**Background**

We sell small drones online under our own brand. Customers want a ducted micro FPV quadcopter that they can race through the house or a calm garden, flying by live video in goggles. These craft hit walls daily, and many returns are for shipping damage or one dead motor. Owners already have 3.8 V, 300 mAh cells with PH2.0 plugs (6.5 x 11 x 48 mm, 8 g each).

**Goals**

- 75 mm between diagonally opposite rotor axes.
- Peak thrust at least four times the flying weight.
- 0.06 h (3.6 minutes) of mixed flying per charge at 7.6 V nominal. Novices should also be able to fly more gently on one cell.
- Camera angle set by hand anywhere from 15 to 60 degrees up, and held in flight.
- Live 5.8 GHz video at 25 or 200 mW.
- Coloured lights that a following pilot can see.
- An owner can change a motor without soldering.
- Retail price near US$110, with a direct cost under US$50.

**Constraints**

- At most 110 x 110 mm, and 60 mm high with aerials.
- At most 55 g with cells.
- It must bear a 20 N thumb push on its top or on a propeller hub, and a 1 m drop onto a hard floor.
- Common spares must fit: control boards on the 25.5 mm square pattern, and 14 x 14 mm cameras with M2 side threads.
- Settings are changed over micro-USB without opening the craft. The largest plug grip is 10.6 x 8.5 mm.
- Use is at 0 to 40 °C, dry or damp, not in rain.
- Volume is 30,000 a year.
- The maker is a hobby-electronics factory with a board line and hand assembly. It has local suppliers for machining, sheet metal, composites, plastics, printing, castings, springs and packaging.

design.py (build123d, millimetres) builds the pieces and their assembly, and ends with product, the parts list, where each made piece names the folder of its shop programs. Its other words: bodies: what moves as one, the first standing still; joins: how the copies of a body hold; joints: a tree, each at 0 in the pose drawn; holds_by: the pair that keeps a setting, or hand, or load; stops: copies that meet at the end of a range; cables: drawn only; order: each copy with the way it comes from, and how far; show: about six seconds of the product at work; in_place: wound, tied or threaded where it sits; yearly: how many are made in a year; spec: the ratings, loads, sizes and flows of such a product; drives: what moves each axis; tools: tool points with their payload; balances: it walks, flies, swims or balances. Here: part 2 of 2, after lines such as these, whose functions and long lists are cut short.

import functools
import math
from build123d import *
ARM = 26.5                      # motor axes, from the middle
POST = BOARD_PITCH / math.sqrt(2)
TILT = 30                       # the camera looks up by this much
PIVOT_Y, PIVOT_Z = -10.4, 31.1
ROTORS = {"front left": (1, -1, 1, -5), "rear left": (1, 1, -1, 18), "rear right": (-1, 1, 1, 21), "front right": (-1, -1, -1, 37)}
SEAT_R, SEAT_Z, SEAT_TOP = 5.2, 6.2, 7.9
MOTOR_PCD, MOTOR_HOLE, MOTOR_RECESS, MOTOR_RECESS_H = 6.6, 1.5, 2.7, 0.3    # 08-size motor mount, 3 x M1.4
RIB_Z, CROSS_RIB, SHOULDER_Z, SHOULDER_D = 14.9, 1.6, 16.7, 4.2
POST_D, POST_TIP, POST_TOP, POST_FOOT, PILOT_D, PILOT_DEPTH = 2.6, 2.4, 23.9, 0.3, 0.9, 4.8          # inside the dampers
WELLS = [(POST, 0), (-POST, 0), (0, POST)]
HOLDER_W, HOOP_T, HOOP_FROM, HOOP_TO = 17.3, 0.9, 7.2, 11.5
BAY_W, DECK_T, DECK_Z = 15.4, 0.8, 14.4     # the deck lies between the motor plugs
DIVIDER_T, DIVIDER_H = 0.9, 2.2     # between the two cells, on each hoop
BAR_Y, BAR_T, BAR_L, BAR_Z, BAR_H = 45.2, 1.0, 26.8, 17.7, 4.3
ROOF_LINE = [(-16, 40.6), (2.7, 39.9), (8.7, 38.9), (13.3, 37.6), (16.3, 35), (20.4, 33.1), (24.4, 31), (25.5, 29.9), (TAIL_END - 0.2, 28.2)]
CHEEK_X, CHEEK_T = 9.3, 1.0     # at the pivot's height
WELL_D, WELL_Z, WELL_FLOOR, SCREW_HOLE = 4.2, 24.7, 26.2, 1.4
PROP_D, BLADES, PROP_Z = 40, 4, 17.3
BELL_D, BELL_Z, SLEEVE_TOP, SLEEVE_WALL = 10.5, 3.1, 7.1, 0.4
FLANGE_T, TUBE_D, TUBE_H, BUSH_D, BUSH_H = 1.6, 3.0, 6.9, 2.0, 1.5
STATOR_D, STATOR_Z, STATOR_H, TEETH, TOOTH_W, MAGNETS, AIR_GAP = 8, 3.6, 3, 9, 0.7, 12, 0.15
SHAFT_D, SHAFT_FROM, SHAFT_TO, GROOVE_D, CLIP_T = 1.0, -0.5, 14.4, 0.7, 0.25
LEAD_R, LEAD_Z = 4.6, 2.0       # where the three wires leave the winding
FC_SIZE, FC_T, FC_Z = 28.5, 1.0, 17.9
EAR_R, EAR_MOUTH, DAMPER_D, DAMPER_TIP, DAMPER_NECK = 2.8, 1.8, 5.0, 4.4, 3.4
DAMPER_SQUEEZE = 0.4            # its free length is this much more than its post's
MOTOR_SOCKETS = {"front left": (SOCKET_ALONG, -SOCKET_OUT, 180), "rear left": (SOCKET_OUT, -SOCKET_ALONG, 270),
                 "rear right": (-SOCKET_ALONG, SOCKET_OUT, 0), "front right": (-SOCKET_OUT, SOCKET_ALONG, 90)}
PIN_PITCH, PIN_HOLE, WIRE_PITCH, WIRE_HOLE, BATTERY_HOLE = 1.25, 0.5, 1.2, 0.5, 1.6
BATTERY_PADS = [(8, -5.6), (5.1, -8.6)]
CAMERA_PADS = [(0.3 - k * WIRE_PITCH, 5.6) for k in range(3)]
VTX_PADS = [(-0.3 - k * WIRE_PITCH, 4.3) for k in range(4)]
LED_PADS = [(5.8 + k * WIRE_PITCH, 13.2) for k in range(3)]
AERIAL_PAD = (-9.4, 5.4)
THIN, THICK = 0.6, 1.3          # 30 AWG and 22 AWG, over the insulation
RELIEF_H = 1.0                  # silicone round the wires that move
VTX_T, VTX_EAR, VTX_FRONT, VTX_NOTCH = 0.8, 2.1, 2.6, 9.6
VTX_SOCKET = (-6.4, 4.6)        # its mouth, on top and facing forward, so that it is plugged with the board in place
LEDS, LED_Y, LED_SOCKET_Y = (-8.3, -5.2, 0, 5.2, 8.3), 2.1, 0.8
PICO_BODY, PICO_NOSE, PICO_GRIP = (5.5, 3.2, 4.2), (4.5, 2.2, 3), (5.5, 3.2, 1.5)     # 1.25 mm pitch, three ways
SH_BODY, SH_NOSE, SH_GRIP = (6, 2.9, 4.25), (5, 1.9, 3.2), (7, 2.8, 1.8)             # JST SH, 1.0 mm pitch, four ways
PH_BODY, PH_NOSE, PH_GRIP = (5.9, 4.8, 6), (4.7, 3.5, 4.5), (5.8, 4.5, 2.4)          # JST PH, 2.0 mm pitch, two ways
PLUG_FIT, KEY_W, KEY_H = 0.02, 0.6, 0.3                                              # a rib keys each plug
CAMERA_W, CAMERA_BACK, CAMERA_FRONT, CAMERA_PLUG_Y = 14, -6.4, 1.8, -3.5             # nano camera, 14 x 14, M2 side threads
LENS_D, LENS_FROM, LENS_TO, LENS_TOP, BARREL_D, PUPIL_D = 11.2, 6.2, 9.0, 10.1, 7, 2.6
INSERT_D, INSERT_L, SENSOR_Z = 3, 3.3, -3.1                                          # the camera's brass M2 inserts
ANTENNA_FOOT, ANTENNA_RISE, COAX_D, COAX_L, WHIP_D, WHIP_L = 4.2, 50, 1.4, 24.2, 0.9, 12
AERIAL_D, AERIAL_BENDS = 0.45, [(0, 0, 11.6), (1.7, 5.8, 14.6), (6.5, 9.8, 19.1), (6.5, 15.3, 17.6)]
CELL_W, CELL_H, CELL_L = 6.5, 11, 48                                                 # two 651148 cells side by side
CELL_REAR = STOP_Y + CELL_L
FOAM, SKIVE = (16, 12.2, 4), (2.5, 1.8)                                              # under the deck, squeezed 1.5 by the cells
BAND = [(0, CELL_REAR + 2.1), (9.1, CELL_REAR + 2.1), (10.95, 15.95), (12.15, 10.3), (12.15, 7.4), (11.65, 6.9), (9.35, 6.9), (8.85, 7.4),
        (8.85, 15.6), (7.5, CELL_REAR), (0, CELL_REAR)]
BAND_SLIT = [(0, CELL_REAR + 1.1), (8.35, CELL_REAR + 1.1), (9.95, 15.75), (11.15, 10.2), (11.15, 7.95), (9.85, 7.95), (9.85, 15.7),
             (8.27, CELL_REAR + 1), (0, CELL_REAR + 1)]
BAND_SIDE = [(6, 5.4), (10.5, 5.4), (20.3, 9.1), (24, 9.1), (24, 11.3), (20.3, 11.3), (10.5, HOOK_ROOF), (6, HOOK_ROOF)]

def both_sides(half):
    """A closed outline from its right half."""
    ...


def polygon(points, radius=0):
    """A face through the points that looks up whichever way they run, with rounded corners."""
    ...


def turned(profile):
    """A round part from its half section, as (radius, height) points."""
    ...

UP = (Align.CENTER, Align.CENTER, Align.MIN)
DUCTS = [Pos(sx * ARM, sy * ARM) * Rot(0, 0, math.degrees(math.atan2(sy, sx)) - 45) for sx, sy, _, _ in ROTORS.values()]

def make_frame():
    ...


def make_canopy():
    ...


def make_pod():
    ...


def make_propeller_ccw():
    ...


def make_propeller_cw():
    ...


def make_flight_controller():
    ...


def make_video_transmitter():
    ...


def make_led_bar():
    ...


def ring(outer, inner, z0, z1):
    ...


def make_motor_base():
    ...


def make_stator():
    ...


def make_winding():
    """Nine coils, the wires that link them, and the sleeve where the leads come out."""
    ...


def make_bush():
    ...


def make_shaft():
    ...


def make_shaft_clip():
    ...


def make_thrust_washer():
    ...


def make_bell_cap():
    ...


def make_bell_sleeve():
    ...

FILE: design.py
def make_magnet():
    with BuildPart() as magnet:
        with BuildSketch(Plane.XZ):
            with Locations((STATOR_D / 2 + AIR_GAP, STATOR_Z)):
                Rectangle(BELL_D / 2 - SLEEVE_WALL - STATOR_D / 2 - AIR_GAP, STATOR_H, align=Align.MIN)
        revolve(axis=Axis.Z, revolution_arc=0.8 * 360 / MAGNETS)
    return magnet.part


# ================================================================ Camera, connectors, antennas, cells, screws
def keyed_nose(nose, oversize=0.0):
    """What a plug puts into its socket: a block with a rib along one side."""
    with BuildPart() as part:
        Box(nose[0] + oversize, nose[1] + oversize, nose[2], align=UP)
        if oversize:
            chamfer(part.edges().group_by(Axis.Z)[-1], 0.3)
        with Locations((0, nose[1] / 2, 0)):
            Box(KEY_W, 2 * KEY_H, nose[2] - 0.4, align=UP)
    return part.part


def make_camera_case():
    with BuildPart() as case:
        with BuildSketch(Plane.XY.offset(CAMERA_BACK)):
            RectangleRounded(CAMERA_W, CAMERA_W, 1)
        extrude(amount=CAMERA_FRONT - CAMERA_BACK)
        chamfer(case.edges().group_by(Axis.Z)[-1], 0.2)
        with Locations((0, 0, SENSOR_Z)):
            Box(11.6, 11.6, 1.5, align=UP, mode=Mode.SUBTRACT)
            Cylinder(BARREL_D / 2, 6, align=UP, mode=Mode.SUBTRACT)
        with Locations((0, CAMERA_PLUG_Y, CAMERA_BACK)):
            add(keyed_nose(PICO_NOSE), mode=Mode.SUBTRACT)
        for side in (1, -1):
            with Locations((side * CAMERA_W / 2, 0, 0)):
                Cylinder(INSERT_D / 2, 2 * INSERT_L, rotation=(0, 90, 0), mode=Mode.SUBTRACT)
    return case.part


def make_camera_insert():
    return ring(INSERT_D, 2, -INSERT_L, 0)


def make_camera_board():
    with BuildPart() as board:
        with Locations((0, 0, SENSOR_Z)):
            Box(11.6, 11.6, 0.8, align=UP)
            Box(5.6, 5, 1.4, align=UP)
    return board.part


def make_lens_barrel():
    r, barrel = LENS_D / 2, BARREL_D / 2
    return turned([(2.4, -0.5), (barrel, -0.5), (barrel, LENS_FROM - 0.8), (r, LENS_FROM), (r, LENS_TO - 0.4), (r - 0.4, LENS_TO), (r - 1.1, LENS_TO), (r - 1.1, LENS_TO - 0.25),
                   (r - 0.8, LENS_TO - 0.25), (r - 0.8, LENS_TO - 0.6), (PUPIL_D / 2, LENS_TO - 0.6), (PUPIL_D / 2, LENS_FROM), (2.4, LENS_FROM - 2)])


def make_lens_glass():
    r = LENS_D / 2 - 1.1
    with BuildPart() as glass:
        with BuildSketch(Plane.XZ):
            with BuildLine():
                Polyline((0, LENS_TOP), (0, LENS_TO - 0.6), (r + 0.3, LENS_TO - 0.6), (r + 0.3, LENS_TO - 0.25), (r, LENS_TO - 0.25), (r, LENS_TO - 0.1))
                TangentArc((0, LENS_TOP), (r, LENS_TO - 0.1), tangent=(1, 0))
            make_face()
        revolve(axis=Axis.Z)
    return glass.part


def socket(body, nose, pins=0):
    """A header whose mouth lies on z = 0 and opens to -z."""
    with BuildPart() as part:
        Box(*body, align=UP)
        add(keyed_nose(nose), mode=Mode.SUBTRACT)
        if pins:
            with Locations((0, 0, body[2])), GridLocations(PIN_PITCH, 0, pins, 1):
                Cylinder(PIN_HOLE / 2 - 0.05, FC_T + 0.5, align=UP)
    return part.part


def plug(grip, nose, ways, pitch):
    """The plug of such a header, as it sits in it, with a window over each contact."""
    with BuildPart() as part:
        add(keyed_nose(nose, PLUG_FIT))
        Box(*grip, align=(Align.CENTER, Align.CENTER, Align.MAX))
        with Locations((0, grip[1] / 2, -grip[2] / 2)), GridLocations(pitch, 0, ways, 1):
            Box(pitch / 2, 0.6, grip[2] / 2, mode=Mode.SUBTRACT)
    return part.part


def make_motor_socket():
    return socket(PICO_BODY, PICO_NOSE, 3)


def make_three_way_plug():
    return plug(PICO_GRIP, PICO_NOSE, 3, PIN_PITCH)


def make_four_way_socket():
    return socket(SH_BODY, SH_NOSE)


def make_four_way_plug():
    return plug(SH_GRIP, SH_NOSE, 4, 1)


def make_battery_socket():
    return socket(PH_BODY, PH_NOSE)


def make_cell_plug():
    return plug(PH_GRIP, PH_NOSE, 2, 2)


def make_cell():
    with BuildPart() as cell:
        with BuildSketch(Plane.XZ):
            RectangleRounded(CELL_W, CELL_H, 1)
        extrude(amount=CELL_L)
        chamfer(cell.edges().group_by(Axis.Y)[0], 0.8)
    return cell.part


def make_foam_pad():
    """Its rear edge is skived, so that a cell's nose wedges under it."""
    width, length, thick = FOAM
    with BuildPart() as pad:
        with BuildSketch(Plane.YZ):
            add(polygon([(-length / 2, 0), (-length / 2, -thick), (length / 2 - SKIVE[0], -thick), (length / 2, SKIVE[1] - thick), (length / 2, 0)]))
        extrude(amount=width / 2, both=True)
    return pad.part


def make_cell_band():
    """A ring, stretched double from hook to hook behind the cells; it rises aft, so that its pull seats it on hooks and plugs."""
    with BuildPart() as band:
        with BuildSketch():
            add(polygon(both_sides(BAND)))
            add(polygon(both_sides(BAND_SLIT)), mode=Mode.SUBTRACT)
        extrude(amount=12)
        with BuildSketch(Plane.YZ):
            add(polygon(BAND_SIDE))
        extrude(amount=13, both=True, mode=Mode.INTERSECT)
    return band.part


def strain_relief(rows, wire_d, width):
    """A bead of silicone that grips rows of wires just above their solder joints."""
    with BuildPart() as bead:
        with BuildSketch():
            for row in rows:
                with Locations(Vector(row[0]) / 2 + Vector(row[-1]) / 2):
                    SlotOverall(width + (len(row) - 1) * WIRE_PITCH + 0.1, width)
        extrude(amount=RELIEF_H)
        fillet(bead.edges().group_by(Axis.Z)[-1], 0.3)
        with Locations(*[pad for row in rows for pad in row]):
            Cylinder(wire_d / 2, RELIEF_H, align=UP, mode=Mode.SUBTRACT)
    return bead.part


def make_camera_wire_relief():
    """It takes in the transmitter's wires too."""
    return strain_relief([CAMERA_PADS, VTX_PADS], THIN, 1.5)


def make_battery_wire_relief():
    return strain_relief([[(0, 0)]], THICK, 2.6)


def make_video_antenna():
    """A coaxial lead whose core stands a quarter wave beyond the braid; its foot is soldered to the board."""
    with BuildPart() as antenna:
        Box(2.4, 2.6, 2.2, align=UP)
        with Locations(Pos(0, 0, 1.3) * Rot(ANTENNA_RISE - 90, 0, 0)):
            Cylinder(COAX_D / 2, COAX_L, align=UP)
            Cylinder(WHIP_D / 2, COAX_L + WHIP_L, align=UP)
    return antenna.part


def make_receiver_aerial():
    with BuildPart() as aerial:
        with BuildLine():
            FilletPolyline((0, 0, 0), *AERIAL_BENDS, radius=2)
        with BuildSketch():
            Circle(AERIAL_D / 2)
        sweep()
    return aerial.part


def make_damper():
    """The lip above the groove is the wider one: it takes the push of the USB plug."""
    r, tip, neck, bore = DAMPER_D / 2, DAMPER_TIP / 2, DAMPER_NECK / 2, POST_D / 2 - 0.2
    low, top = FC_Z - SHOULDER_Z, POST_TOP - SHOULDER_Z + DAMPER_SQUEEZE
    return turned([(bore, 0.5), (bore + 0.5, 0), (tip - 0.2, 0), (tip, 0.2), (tip, low), (neck, low), (neck, low + FC_T), (r, low + FC_T),
                   (r, low + FC_T + 1.5), (tip, top - 0.3), (tip - 0.2, top), (bore, top)])


def screw(d, length, head_d, head_h, key=0.0):
    """A pan-head screw with a cross recess, or with a hexagon socket for a key."""
    with BuildPart() as part:
        Cylinder(head_d / 2, head_h, align=UP)
        fillet(part.edges().group_by(Axis.Z)[-1], 0.55 * head_h)
        Cylinder(d / 2, length, align=(Align.CENTER, Align.CENTER, Align.MAX))
        chamfer(part.edges().group_by(Axis.Z)[0], 0.12 * d)
        with BuildSketch(Plane.XY.offset(head_h)):
            if key:
                RegularPolygon(key / 2, 6, major_radius=False)
            else:
                with PolarLocations(0, 2, 0, 180):
                    Rectangle(1.05 * d, 0.25 * d)
        extrude(amount=-0.6 * head_h, mode=Mode.SUBTRACT)
    return part.part


# Diameter, length, head across and high, pitch (negative: it cuts its own thread)
SCREWS = {"Motor screw": (1.4, 3, 2.4, 0.7, 0.3), "Canopy screw": (1.2, 5, 2.8, 0.8, -0.4), "Front screw": (1.2, 4, 3.6, 0.6, -0.4), "Pivot screw": (2, 6, 3.5, 1.3, 0.4)}


def make_motor_screw():
    return screw(*SCREWS["Motor screw"][:4])


def make_canopy_screw():
    return screw(*SCREWS["Canopy screw"][:4])


def make_front_screw():
    return screw(*SCREWS["Front screw"][:4])


def make_pivot_screw():
    return screw(*SCREWS["Pivot screw"][:4], key=1.3)


# ================================================================ Places
MOTORS = [place * Pos(0, 0, SEAT_TOP) for place in DUCTS]
PROPS = {sense: [Pos(sx * ARM, sy * ARM, PROP_Z) * Rot(0, 0, angle) for sx, sy, s, angle in ROTORS.values() if s == sense] for sense in (1, -1)}
FC = Pos(0, 0, FC_Z) * Rot(0, 0, 45)
VTX = Pos(0, 0, POST_TOP)
BAR = Location(Plane((0, BAR_Y, BAR_Z), x_dir=(-1, 0, 0), z_dir=(0, 1, 0)))
CAMERA = Pos(0, PIVOT_Y, PIVOT_Z) * Rot(90 - TILT, 0, 0)
MOTOR_PLUGS = [FC * Pos(x, y, -PICO_BODY[2]) * Rot(0, 0, angle) for x, y, angle in MOTOR_SOCKETS.values()]
CAMERA_PLUG = CAMERA * Pos(0, CAMERA_PLUG_Y, CAMERA_BACK)
LED_PLUG = Pos(0, BAR_Y - SH_BODY[1] / 2, BAR_Z + LED_SOCKET_Y) * Rot(0, 0, 180)
VTX_PLUG = Location(Plane((*VTX_SOCKET, POST_TOP + VTX_T + SH_BODY[1] / 2), x_dir=(-1, 0, 0), z_dir=(0, 1, 0)))
CELLS = [Pos(side * (BAY_W + DIVIDER_T) / 4, CELL_REAR, HOOP_T + CELL_H / 2) for side in (-1, 1)]
CELL_PLUGS = [cell * Pos(0, PH_GRIP[2], 0) for cell in CELLS]
AERIAL = Pos((FC * Pos(*AERIAL_PAD)).position)


# ================================================================ Wiring
LAY = 8                         # one turn of a twisted lead


def spot(place, x=0.0, y=0.0, z=0.0):
    return (place * Pos(x, y, z)).position


def heading(place, z):
    return spot(place, z=z) - spot(place)


def rounded(vector):
    return [round(v, 2) for v in vector]


def wire(d, colour, points, start, end, first="frame"):
    """One wire through the points, which leaves and arrives in the given directions."""
    points = [Vector(p) for p in points]
    ways = [Vector(start), *[c - a for a, c in zip(points, points[2:])], Vector(end)]
    return {"d": d, "finish": f"{colour} rubber", "through": [[first if k == 0 else "frame", rounded(p), rounded(way.normalized())] for k, (p, way) in enumerate(zip(points, ways))]}


def harness(colours, starts, start, route, ends, end, first="frame"):
    """Thin wires from pin to pin, twisted round one route; from a moving body they start with a free length."""
    middle = lambda pins: sum(pins, Vector()) / len(pins)
    path = Edge.make_spline([middle(starts), *map(Vector, route), middle(ends)], [Vector(start).normalized(), Vector(end)], scale=False)
    steps, radius = round(path.length / 1.7), 0.55 * THIN / math.sin(math.pi / len(colours))
    across, frames = (starts[0] - middle(starts)).normalized(), []
    for k in range(steps + 1):
        along = path.tangent_at(k / steps)
        across = (across - along * across.dot(along)).normalized()
        frames.append((path.position_at(k / steps), across, along.cross(across)))
    wires = []
    for n, colour in enumerate(colours):
        points = []
        for k, (centre, u, v) in enumerate(frames):
            angle = 2 * math.pi * (n / len(colours) + k * path.length / steps / LAY)
            offset = (u * math.cos(angle) + v * math.sin(angle)) * radius
            for pins, far in ((starts, k), (ends, steps - k)):
                if far < 3:
                    offset += (pins[n] - middle(pins) - offset) * (1 + math.cos(math.pi * far / 3)) / 2
            points.append(centre + offset)
        wires.append(wire(THIN, colour, points if first == "frame" else [points[0], *points[3:]], start, end, first))
    return wires


def plug_pins(place, grip, offsets):
    return [spot(place, x, 0, -grip[2]) for x in offsets]


def fc_pads(pads):
    return [spot(FC, x, y, FC_T) for x, y in pads]


DOWN, THREE, FOUR = (0, 0, -1), (-PIN_PITCH, 0, PIN_PITCH), (-1.5, -0.5, 0.5, 1.5)
LEAD_ROUTES = {1: [(19.6, 19.2, 7.2), (16.6, 12.5, 3.9), (14, 6, 5.2)], -1: [(19.6, 19, 8.6), (17.8, 12, 7), (15.6, 6.6, 5.7), (13.1, 4.2, 8.2)]}

# Rails. VBAT: two cells in series, 7.6 V, or one (3.5 to 8.7 V), through the PH2.0 sockets and the red and black 22 AWG wires to the controller: 4 A over a flight, 24 A for seconds, where the controller caps it.
#   +5V: step-down converter on the controller, 2 A, behind a step-up stage for one cell, for camera (0.1 A), transmitter (0.5 A), LED bar (0.4 A) and the 3.3 V regulator (0.3 A): 1.3 A in all.
#   +3V3: regulator on the controller, 0.5 A, for its chips. It is fed through one diode from +5V and through another from USB, which powers nothing else.
# Each motor: its own speed controller (5 A, 6 A peak) on the controller, three twisted wires and a plug; the rotor's angle is read from the back-EMF.
# Gyro, accelerometer, current shunt and radio receiver lie on the controller. Camera: 5 V, ground, video. Transmitter: 5 V, ground, video, control. LED bar: 5 V, ground, data.
# There is no brake, encoder, fan or switch: disarming or loss of the radio stops the motors, and pulling a cell's plug cuts the supply.
# The cells have no fuse or protection board, as on all such racers: the controller watches their voltage, and they are charged off the craft.
# The cell and motor plugs are the ones that such racers are sold with; they run above their makers' steady ratings of 2 A and 1 A, for flights of a few minutes.
RED_WIRE, YELLOW_WIRE, BLUE_WIRE = "#e8202a", "#f0c020", "#2050d0"
cables = []
for (sx, sy, sense, _), motor, plug_place in zip(ROTORS.values(), MOTORS, MOTOR_PLUGS):
    exit_place = motor * Rot(0, 0, 225)
    cables += harness([RED_WIRE if sense < 0 else "black"] * 3, [spot(exit_place, LEAD_R, y, LEAD_Z) for y in (-0.7, 0, 0.7)], (-sx, -sy, -0.3),
                      [(sx * x, sy * y, z) for x, y, z in LEAD_ROUTES[sy]], plug_pins(plug_place, PICO_GRIP, THREE), (0, 0, 1))
# The camera's and the transmitter's leads lie in loops between the boards, long enough to plug them by hand
cables += harness([RED_WIRE, "black", YELLOW_WIRE], plug_pins(CAMERA_PLUG, PICO_GRIP, THREE), heading(CAMERA_PLUG, -1),
                  [(2.1, -2.6, 22.5), (4.6, 0.6, 21.5), (4.8, 5.5, 21.2), (2.6, 10.4, 21.3), (-2, 11.6, 21.4), (-7, 10.4, 21.4), (-10.6, 8, 21.4), (-9.6, 5.6, 21.6), (-6.6, 4.9, 21.9)],
                  fc_pads(CAMERA_PADS), DOWN, "camera")
cables += harness([RED_WIRE, "black", YELLOW_WIRE, BLUE_WIRE], plug_pins(VTX_PLUG, SH_GRIP, FOUR[::-1]), (0, -1, 0),
                  [(-7.4, 0.3, 25.6), (-9.6, -0.9, 23.6), (-12, -0.2, 21.8), (-12.4, 2.2, 21.3), (-9.8, 2.9, 21.5), (-6.8, 1.8, 22.1)], fc_pads(VTX_PADS), DOWN)
cables += harness(["#e8305a", "black", "#2fc4a8"], plug_pins(LED_PLUG, SH_GRIP, FOUR[:0:-1]), DOWN,
                  [(-1.7, 39.9, 13.2), (-3, 31.9, 14.2), (-2.1, 25.9, 16.3), (-3.2, 21.9, 20.4), (-4, 17.7, 21.9), (-3.9, 15.6, 20.8)], fc_pads(LED_PADS), DOWN)
starboard, port = ([spot(place, x, PH_BODY[2]) for x in (-1, 1)] for place in CELL_PLUGS)
plus, minus = fc_pads(BATTERY_PADS)
cables += [wire(THICK, RED_WIRE, [plus, plus + Vector(-0.3, 1.2, 3), (8.6, 6, 22.8), (6.8, 13, 22.8), (5.2, 20, 22.8), (3.3, 27.6, 22.8),
                                  (2.7, 31.8, 20.9), (2.8, 33.6, 16), (3, 34.2, 11.2), (3.1, 32.6, 7.6), port[0]], (0, 0, 1), (0, -1, 0)),
           wire(THICK, "black", [minus, minus + Vector(-0.6, 1.2, 3.1), (7.7, 1.8, 22.8), (5.4, 12, 22.8), (3.5, 20, 22.8), (1.6, 27.4, 22.8),
                                 (0.9, 31.6, 20.9), (0.2, 33.4, 16), (-1.2, 34.2, 11.2), (-2.6, 32.6, 7.5), starboard[1]], (0, 0, 1), (0, -1, 0)),
           wire(THICK, BLUE_WIRE, [port[1], port[1] + Vector(-1.5, 3.6, -0.9), (0, CELL_REAR + 13.5, 5), starboard[0] + Vector(1.5, 3.6, -0.9), starboard[0]], (0, 1, 0), (0, -1, 0))]


# ================================================================ Product
MOTOR = "brushless outrunner motor 0803, 15000 rpm/V, 7.6 V, 6 A peak"
CAMERA_UNIT = "FPV nano camera 14 x 14, 1/3 inch CMOS, 2.1 mm lens, 5 V 0.5 W"
CELL_UNIT = "LiPo cell 3.8 V 300 mAh 80C with PH2.0 plug"
RED, ORANGE, WHITE = "#d81e34 paint", "#ff4c10 plastic", "#f2ede0 plastic"
TORQUE_PER_AMP, LOADED_RPM, THRUST = 0.00064, 43000, 0.6        # N m, rpm and N of one rotor at 6 A; hover takes 1.4 A
HAND = 20                                                       # N: a thumb on the canopy, or on a propeller's hub


def bought(name, material, finish, grams, **more):
    return {"bought": name, "material": material, "finish": finish, "grams": grams, **more}


def bought_screw(piece, name, finish, grams):
    d, length, _, _, pitch = SCREWS[piece]
    return bought(name, "steel", finish, grams, threads=[{"male": True, "d": d, "pitch": pitch, "from": [0, 0, 0], "to": [0, 0, -length]}])


def copies(piece, count, first=1):
    return [f"{piece}-{first + k}" for k in range(count)]


def fixed_half(n):
    return [f"Motor base-{n}", f"Motor stator-{n}", f"Motor winding-{n}", *copies("Motor bush", 2, 2 * n - 1)]


def turning_half(n):
    return [f"Motor shaft-{n}", f"Bell cap-{n}", f"Bell sleeve-{n}", f"Shaft clip-{n}", f"Thrust washer-{n}", *copies("Magnet", MAGNETS, MAGNETS * (n - 1) + 1)]


PROP_COPIES = ["Propeller CCW-1", "Propeller CW-1", "Propeller CCW-2", "Propeller CW-2"]
CAMERA_COPIES = ["Camera case-1", *copies("Camera insert", 2), "Camera board-1", "Lens barrel-1", "Lens glass-1"]
RELIEFS = ["Camera wire relief-1", *copies("Battery wire relief", 2)]
NUMBERED = list(enumerate(ROTORS, 1))
ABOVE, BELOW = [0, 0, 1], [0, 0, -1]
AXIS, TILT_RANGE = rounded(heading(CAMERA, 1)), [-24, 46]


def spin(turns, *faster):
    return {f"{name} rotor": 360 * (turns + (name.split()[0] in faster)) for name in ROTORS}


if __name__ == "__main__":
    base, stator, winding, bush, shaft, clip, washer = make_motor_base(), make_stator(), make_winding(), make_bush(), make_shaft(), make_shaft_clip(), make_thrust_washer()
    cap, sleeve, magnet, ccw, cw = make_bell_cap(), make_bell_sleeve(), make_magnet(), make_propeller_ccw(), make_propeller_cw()
    motor_screw, canopy_screw, pivot_screw, damper, cell = make_motor_screw(), make_canopy_screw(), make_pivot_screw(), make_damper(), make_cell()
    motor_socket, small_plug, sh_socket, sh_plug = make_motor_socket(), make_three_way_plug(), make_four_way_socket(), make_four_way_plug()
    cell_plug, battery_socket = make_cell_plug(), make_battery_socket()
    assembly = Compound(children=[
        make_frame(),  # Frame-1
        *[motor * base for motor in MOTORS],  # Motor base
        *[motor * stator for motor in MOTORS],  # Motor stator
        *[motor * winding for motor in MOTORS],  # Motor winding
        *[motor * Pos(0, 0, z) * bush for motor in MOTORS for z in (2 * CLIP_T, TUBE_H - BUSH_H)],  # Motor bush
        *[motor * shaft for motor in MOTORS],  # Motor shaft
        *[motor * clip for motor in MOTORS],  # Shaft clip
        *[motor * washer for motor in MOTORS],  # Thrust washer
        *[motor * cap for motor in MOTORS],  # Bell cap
        *[motor * sleeve for motor in MOTORS],  # Bell sleeve
        *[motor * Rot(0, 0, k * 360 / MAGNETS) * magnet for motor in MOTORS for k in range(MAGNETS)],  # Magnet
        *[place * Rot(0, 0, 45 + 120 * k) * Pos(MOTOR_PCD / 2, 0, SEAT_Z + MOTOR_RECESS_H) * Rot(180, 0, 0) * motor_screw for place in DUCTS for k in range(3)],  # Motor screw
        *[place * ccw for place in PROPS[1]],  # Propeller CCW
        *[place * cw for place in PROPS[-1]],  # Propeller CW
        FC * make_flight_controller(),  # Flight controller-1
        *[place * motor_socket for place in MOTOR_PLUGS],  # Motor socket
        *[place * small_plug for place in (*MOTOR_PLUGS, CAMERA_PLUG)],  # Three-way plug
        FC * Pos(0, 0, FC_T) * make_camera_wire_relief(),  # Camera wire relief-1
        *[FC * Pos(x, y, FC_T) * make_battery_wire_relief() for x, y in BATTERY_PADS],  # Battery wire relief
        AERIAL * make_receiver_aerial(),  # Receiver aerial-1
        *[Pos(x, y, SHOULDER_Z) * damper for x, y in (*WELLS, (0, -POST))],  # Damper
        Pos(0, -POST, POST_TOP) * make_front_screw(),  # Front screw-1
        VTX * make_video_transmitter(),  # Video transmitter-1
        VTX * Pos(0, ANTENNA_FOOT, VTX_T) * make_video_antenna(),  # Video antenna-1
        BAR * make_led_bar(),  # LED bar-1
        *[place * sh_socket for place in (VTX_PLUG, LED_PLUG)],  # Four-way socket
        *[place * sh_plug for place in (VTX_PLUG, LED_PLUG)],  # Four-way plug
        make_canopy(),  # Canopy-1
        *[Pos(x, y, WELL_FLOOR) * canopy_screw for x, y in WELLS],  # Canopy screw
        CAMERA * make_pod(),  # Camera pod-1
        CAMERA * make_camera_case(),  # Camera case-1
        *[CAMERA * Rot(0, side * 90, 0) * Pos(0, 0, CAMERA_W / 2) * make_camera_insert() for side in (1, -1)],  # Camera insert
        CAMERA * make_camera_board(),  # Camera board-1
        CAMERA * make_lens_barrel(),  # Lens barrel-1
        CAMERA * make_lens_glass(),  # Lens glass-1
        *[CAMERA * Rot(0, side * 90, 0) * Pos(0, 0, CHEEK_X + CHEEK_T) * pivot_screw for side in (1, -1)],  # Pivot screw
        Pos(0, 0, DECK_Z) * make_foam_pad(),  # Foam pad-1
        make_cell_band(),  # Cell band-1
        *[place * cell for place in CELLS],  # Cell
        *[place * Rot(-90, 0, 0) * cell_plug for place in CELL_PLUGS],  # Cell plug
        *[place * Rot(-90, 0, 0) * battery_socket for place in CELL_PLUGS],  # Battery socket
    ])

product = {
    "name": "75 mm ducted FPV quadcopter",
    "yearly": 30000,
    "pieces": {
        "Frame": {"folder": "frame", "material": "PP", "finish": "#1b1d21 plastic"},
        "Canopy": {"folder": "canopy", "material": "PP", "finish": ORANGE},
        "Camera pod": {"folder": "camera_pod", "material": "PP", "finish": ORANGE},
        "Propeller CCW": {"folder": "propeller_ccw", "material": "PA6", "finish": "#ff3b26 plastic"},
        "Propeller CW": {"folder": "propeller_cw", "material": "PA6", "finish": "#ff3b26 plastic"},
        "Flight controller": {"folder": "flight_controller", "material": "FR4", "finish": "black plastic"},
        "Video transmitter": {"folder": "video_transmitter", "material": "FR4", "finish": "black plastic"},
        "LED bar": {"folder": "led_bar", "material": "FR4", "finish": "black plastic"},
        "Motor base": bought(MOTOR, "aluminium", RED, 0.15, threads=[
            {"male": False, "d": 1.4, "pitch": 0.3, "from": rounded(p := spot(Rot(0, 0, 45 + 120 * k), MOTOR_PCD / 2)), "to": rounded(p + Vector(0, 0, FLANGE_T))} for k in range(3)]),
        "Motor stator": bought(MOTOR, "electrical steel", "steel", 0.55),
        "Motor winding": bought(MOTOR, "copper", "copper", 0.33),
        "Motor bush": bought(MOTOR, "sintered bronze", "brass", 0.03),
        "Motor shaft": bought(MOTOR, "hardened steel", "steel", 0.09),
        "Shaft clip": bought(MOTOR, "spring steel", "steel", 0.005),
        "Thrust washer": bought(MOTOR, "brass", "brass", 0.006),
        "Bell cap": bought(MOTOR, "aluminium", RED, 0.2),
        "Bell sleeve": bought(MOTOR, "steel", "black paint", 0.4),
        "Magnet": bought(MOTOR, "NdFeB N52H", "nickel", 0.03),
        "Motor screw": bought_screw("Motor screw", "pan head screw M1.4 x 3, cross recess, with thread lock patch", "nickel", 0.05),
        "Canopy screw": bought_screw("Canopy screw", "self-tapping screw 1.2 x 5 for plastics, cross recess", "blackened steel", 0.08),
        "Front screw": bought_screw("Front screw", "self-tapping flange screw 1.2 x 4 for plastics, cross recess", "blackened steel", 0.07),
        # A nylon patch still grips after the screw has been eased to set the camera, and does the ABS case no harm
        "Pivot screw": bought_screw("Pivot screw", "button head screw M2 x 6, hexagon socket, with nylon patch", "blackened steel", 0.19),
        "Damper": bought("whoop board damper grommet 5 x 7.6", "silicone", "black rubber", 0.09),
        "Motor socket": bought("1.25 mm header, 3 ways, upright", "PA66", WHITE, 0.09),
        "Three-way plug": bought("1.25 mm crimp plug, 3 ways", "PA66", WHITE, 0.06),
        "Four-way socket": bought("JST SH header SM04B-SRSS-TB", "PA66", WHITE, 0.1),
        "Four-way plug": bought("JST SH crimp plug SHR-04V-S-B", "PA66", WHITE, 0.06),
        "Battery socket": bought("PH2.0 battery socket, solid pins", "PA66", WHITE, 0.2),
        "Camera wire relief": bought("neutral-cure silicone adhesive, as cable strain relief", "silicone", "black rubber", 0.006),
        "Battery wire relief": bought("neutral-cure silicone adhesive, as cable strain relief", "silicone", "black rubber", 0.006),
        "Foam pad": bought("soft EVA foam pad 16 x 12.2 x 4, one edge skived", "EVA foam", "black rubber", 0.04),
        "Cell band": bought("silicone band, 22 inside, 2.5 wide, 1.2 thick, cut from tube", "silicone", "black rubber", 0.25, flexible=True),
        "Cell": bought(CELL_UNIT, "lithium polymer pouch", "black plastic", 7.8),      # foam and band hold it, and the stop takes a crash
        "Cell plug": bought(CELL_UNIT, "PA66", WHITE, 0.2),
        "Camera case": bought(CAMERA_UNIT, "ABS", "black plastic", 1.1),
        "Camera insert": bought(CAMERA_UNIT, "brass", "brass", 0.1, threads=[{"male": False, "d": 2, "pitch": 0.4, "from": [0, 0, 0], "to": [0, 0, -INSERT_L]}]),
        "Camera board": bought(CAMERA_UNIT, "FR4", "green plastic", 0.6),
        "Lens barrel": bought(CAMERA_UNIT, "aluminium", "#2a2a2e paint", 1.3),
        "Lens glass": bought(CAMERA_UNIT, "glass", "#101018 clear", 0.3),
        "Video antenna": bought("5.8 GHz whip antenna of 1.37 mm micro coax", "copper", "#e6d6cc plastic", 0.25, flexible=True),
        "Receiver aerial": bought("2.4 GHz antenna of enamelled copper wire, 31 mm", "copper", "copper", 0.04),
    },
    "bodies": {
        "frame": ["Frame-1"],
        **{f"{name} rotor": [*turning_half(n), PROP_COPIES[n - 1]] for n, name in NUMBERED},
        "camera": ["Camera pod-1", *CAMERA_COPIES, "Three-way plug-5", *copies("Pivot screw", 2)],
    },
    "joins": [
        *[[PROP_COPIES[n - 1], f"Motor shaft-{n}", "press"] for n, _ in NUMBERED],
        *[[f"Motor socket-{n}", "Flight controller-1", "solder"] for n, _ in NUMBERED],
        *[[f"Three-way plug-{n}", f"Motor socket-{n}", "press"] for n, _ in NUMBERED],
        ["Three-way plug-5", "Camera case-1", "press"],
        ["Receiver aerial-1", "Flight controller-1", "solder"],
        ["Video antenna-1", "Video transmitter-1", "solder"],
        ["Four-way socket-1", "Video transmitter-1", "solder"],
        ["Four-way socket-2", "LED bar-1", "solder"],
        *[[f"Four-way plug-{n}", f"Four-way socket-{n}", "press"] for n in (1, 2)],
        ["LED bar-1", "Frame-1", "snap"],
        *[[relief, "Flight controller-1", "glue"] for relief in RELIEFS],
        ["Foam pad-1", "Frame-1", "press"],
        ["Cell band-1", "Frame-1", "snap"],
        *[[f"Battery socket-{n}", f"Cell plug-{n}", "press"] for n in (1, 2)],
    ],
    "joints": [
        *[{"name": f"{name} rotor", "type": "hinge", "on": "frame", "moves": f"{name} rotor", "at": [sx * ARM, sy * ARM, SEAT_TOP + STATOR_Z], "axis": [0, 0, sense]}
          for name, (sx, sy, sense, _) in ROTORS.items()],
        {"name": "camera tilt", "type": "hinge", "on": "frame", "moves": "camera", "at": [0, PIVOT_Y, PIVOT_Z], "axis": [-1, 0, 0], "range": TILT_RANGE,
         "holds_by": ["Camera pod-1", "Canopy-1"]},      # the pivot screws squeeze the cheeks on the pod's bosses; they are eased to set the angle
    ],
    "stops": [{"joint": "camera tilt", "at": TILT_RANGE[0], "between": ["Camera pod-1", "Front screw-1"]},
              {"joint": "camera tilt", "at": TILT_RANGE[1], "between": ["Camera case-1", "Damper-4"]}],

    # Rated is the 2.5 A that the motor bears for a whole flight in its propeller's wash; it bears the peak of 6 A for seconds
    "drives": [{"joint": f"{name} rotor", "by": [f"Motor stator-{n}", f"Bell sleeve-{n}"], "rated": 2.5 * TORQUE_PER_AMP, "peak": 6 * TORQUE_PER_AMP, "speed": 6 * LOADED_RPM, "brake": False}
               for n, name in NUMBERED],
    "tools": [{"on": "Lens glass-1", "at": rounded(spot(CAMERA, z=LENS_TOP)), "payload_kg": 0}],
    "balances": True,
    "cables": cables,
    "order": [
        {"put": ["Frame-1"]},
        {"put": ["Foam pad-1"], "from": BELOW, "travel": 16},
        *[{"put": fixed_half(n) + turning_half(n), "from": ABOVE, "travel": 20} for n, _ in NUMBERED],
        {"put": copies("Motor screw", 12), "from": BELOW, "travel": 8},
        {"group": "controller", "steps": [
            {"put": ["Flight controller-1"]},
            {"put": copies("Motor socket", 4), "from": BELOW, "travel": 6},
            {"put": ["Receiver aerial-1"], "from": ABOVE, "travel": 8},
            {"put": RELIEFS, "in_place": "poured"},
            *[{"put": [f"Damper-{n}"], "from": way, "travel": 6} for n, way in enumerate(([1, 0, 0], [-1, 0, 0], [0, 1, 0], [0, -1, 0]), 1)]]},
        {"put": ["@controller"], "from": ABOVE, "travel": 16},
        {"put": ["Front screw-1"], "from": ABOVE, "travel": 8},
        {"put": copies("Three-way plug", 4), "from": BELOW, "travel": 18},
        {"group": "lights", "steps": [
            {"put": ["LED bar-1"]},
            {"put": ["Four-way socket-2"], "from": [0, -1, 0], "travel": 5},
            {"put": ["Four-way plug-2"], "from": BELOW, "travel": 6}]},
        {"put": ["@lights"], "from": ABOVE, "travel": 10},
        {"group": "transmitter", "steps": [
            {"put": ["Video transmitter-1"]},
            {"put": ["Four-way socket-1", "Video antenna-1"], "from": ABOVE, "travel": 5}]},
        {"put": ["@transmitter"], "path": [[0, 0, 2], [0, 18, 0], [0, 0, 16]]},
        {"put": ["Four-way plug-1"], "path": [[0, -6, 0], [0, 0, 4]]},
        {"put": ["Canopy-1"], "path": [[0, 0, 1.2], rounded(heading(Rot(ANTENNA_RISE - 90, 0, 0), 45))]},
        {"put": copies("Canopy screw", 3), "from": ABOVE, "travel": 20},
        {"group": "pod", "steps": [
            {"put": ["Camera pod-1"]},
            {"put": CAMERA_COPIES, "from": [-v for v in AXIS], "travel": 20},
            {"put": ["Three-way plug-5"], "from": [-v for v in AXIS], "travel": 6}]},
        {"put": ["@pod"], "from": [0, -0.4, 1], "travel": 22},
        {"put": ["Pivot screw-1"], "from": [1, 0, 0], "travel": 18},
        {"put": ["Pivot screw-2"], "from": [-1, 0, 0], "travel": 18},
        {"put": PROP_COPIES, "from": ABOVE, "travel": 12},
        *[{"put": [f"Cell-{n}", f"Cell plug-{n}"], "from": [0, 1, 0], "travel": 75} for n in (1, 2)],
        {"put": ["Cell band-1"], "from": [0, 1, 0], "travel": 30},
        {"put": copies("Battery socket", 2), "from": [0, 1, 0], "travel": 25},
    ],
    "show": [
        {"move": {"camera tilt": TILT_RANGE[0] + 5}, "seconds": 0.7},
        {"move": {"camera tilt": 25}, "seconds": 0.9},
        {"move": {"camera tilt": 0}, "seconds": 0.5},
        {"light": True, "seconds": 0.4},
        {"move": spin(1), "seconds": 1, "steady": True},
        {"move": spin(4), "seconds": 1.3, "steady": True},
        {"move": spin(7, "rear"), "seconds": 1.4, "steady": True},
    ],
    "spec": {
        "grams": 49, "size": [98, 98, None], "volts": 7.6, "run_hours": 0.06,       # 33 g dry and 16 g of cells
        "loads": [*[{"on": f"Motor base-{n}", "newtons": THRUST, "way": ABOVE} for n, _ in NUMBERED],
                  {"on": "Canopy-1", "newtons": HAND, "way": BELOW, "at": [0, ROOF_LINE[1][0], ROOF_LINE[1][1]]},
                  {"on": "Motor base-1", "newtons": HAND, "way": BELOW}],
    },
}
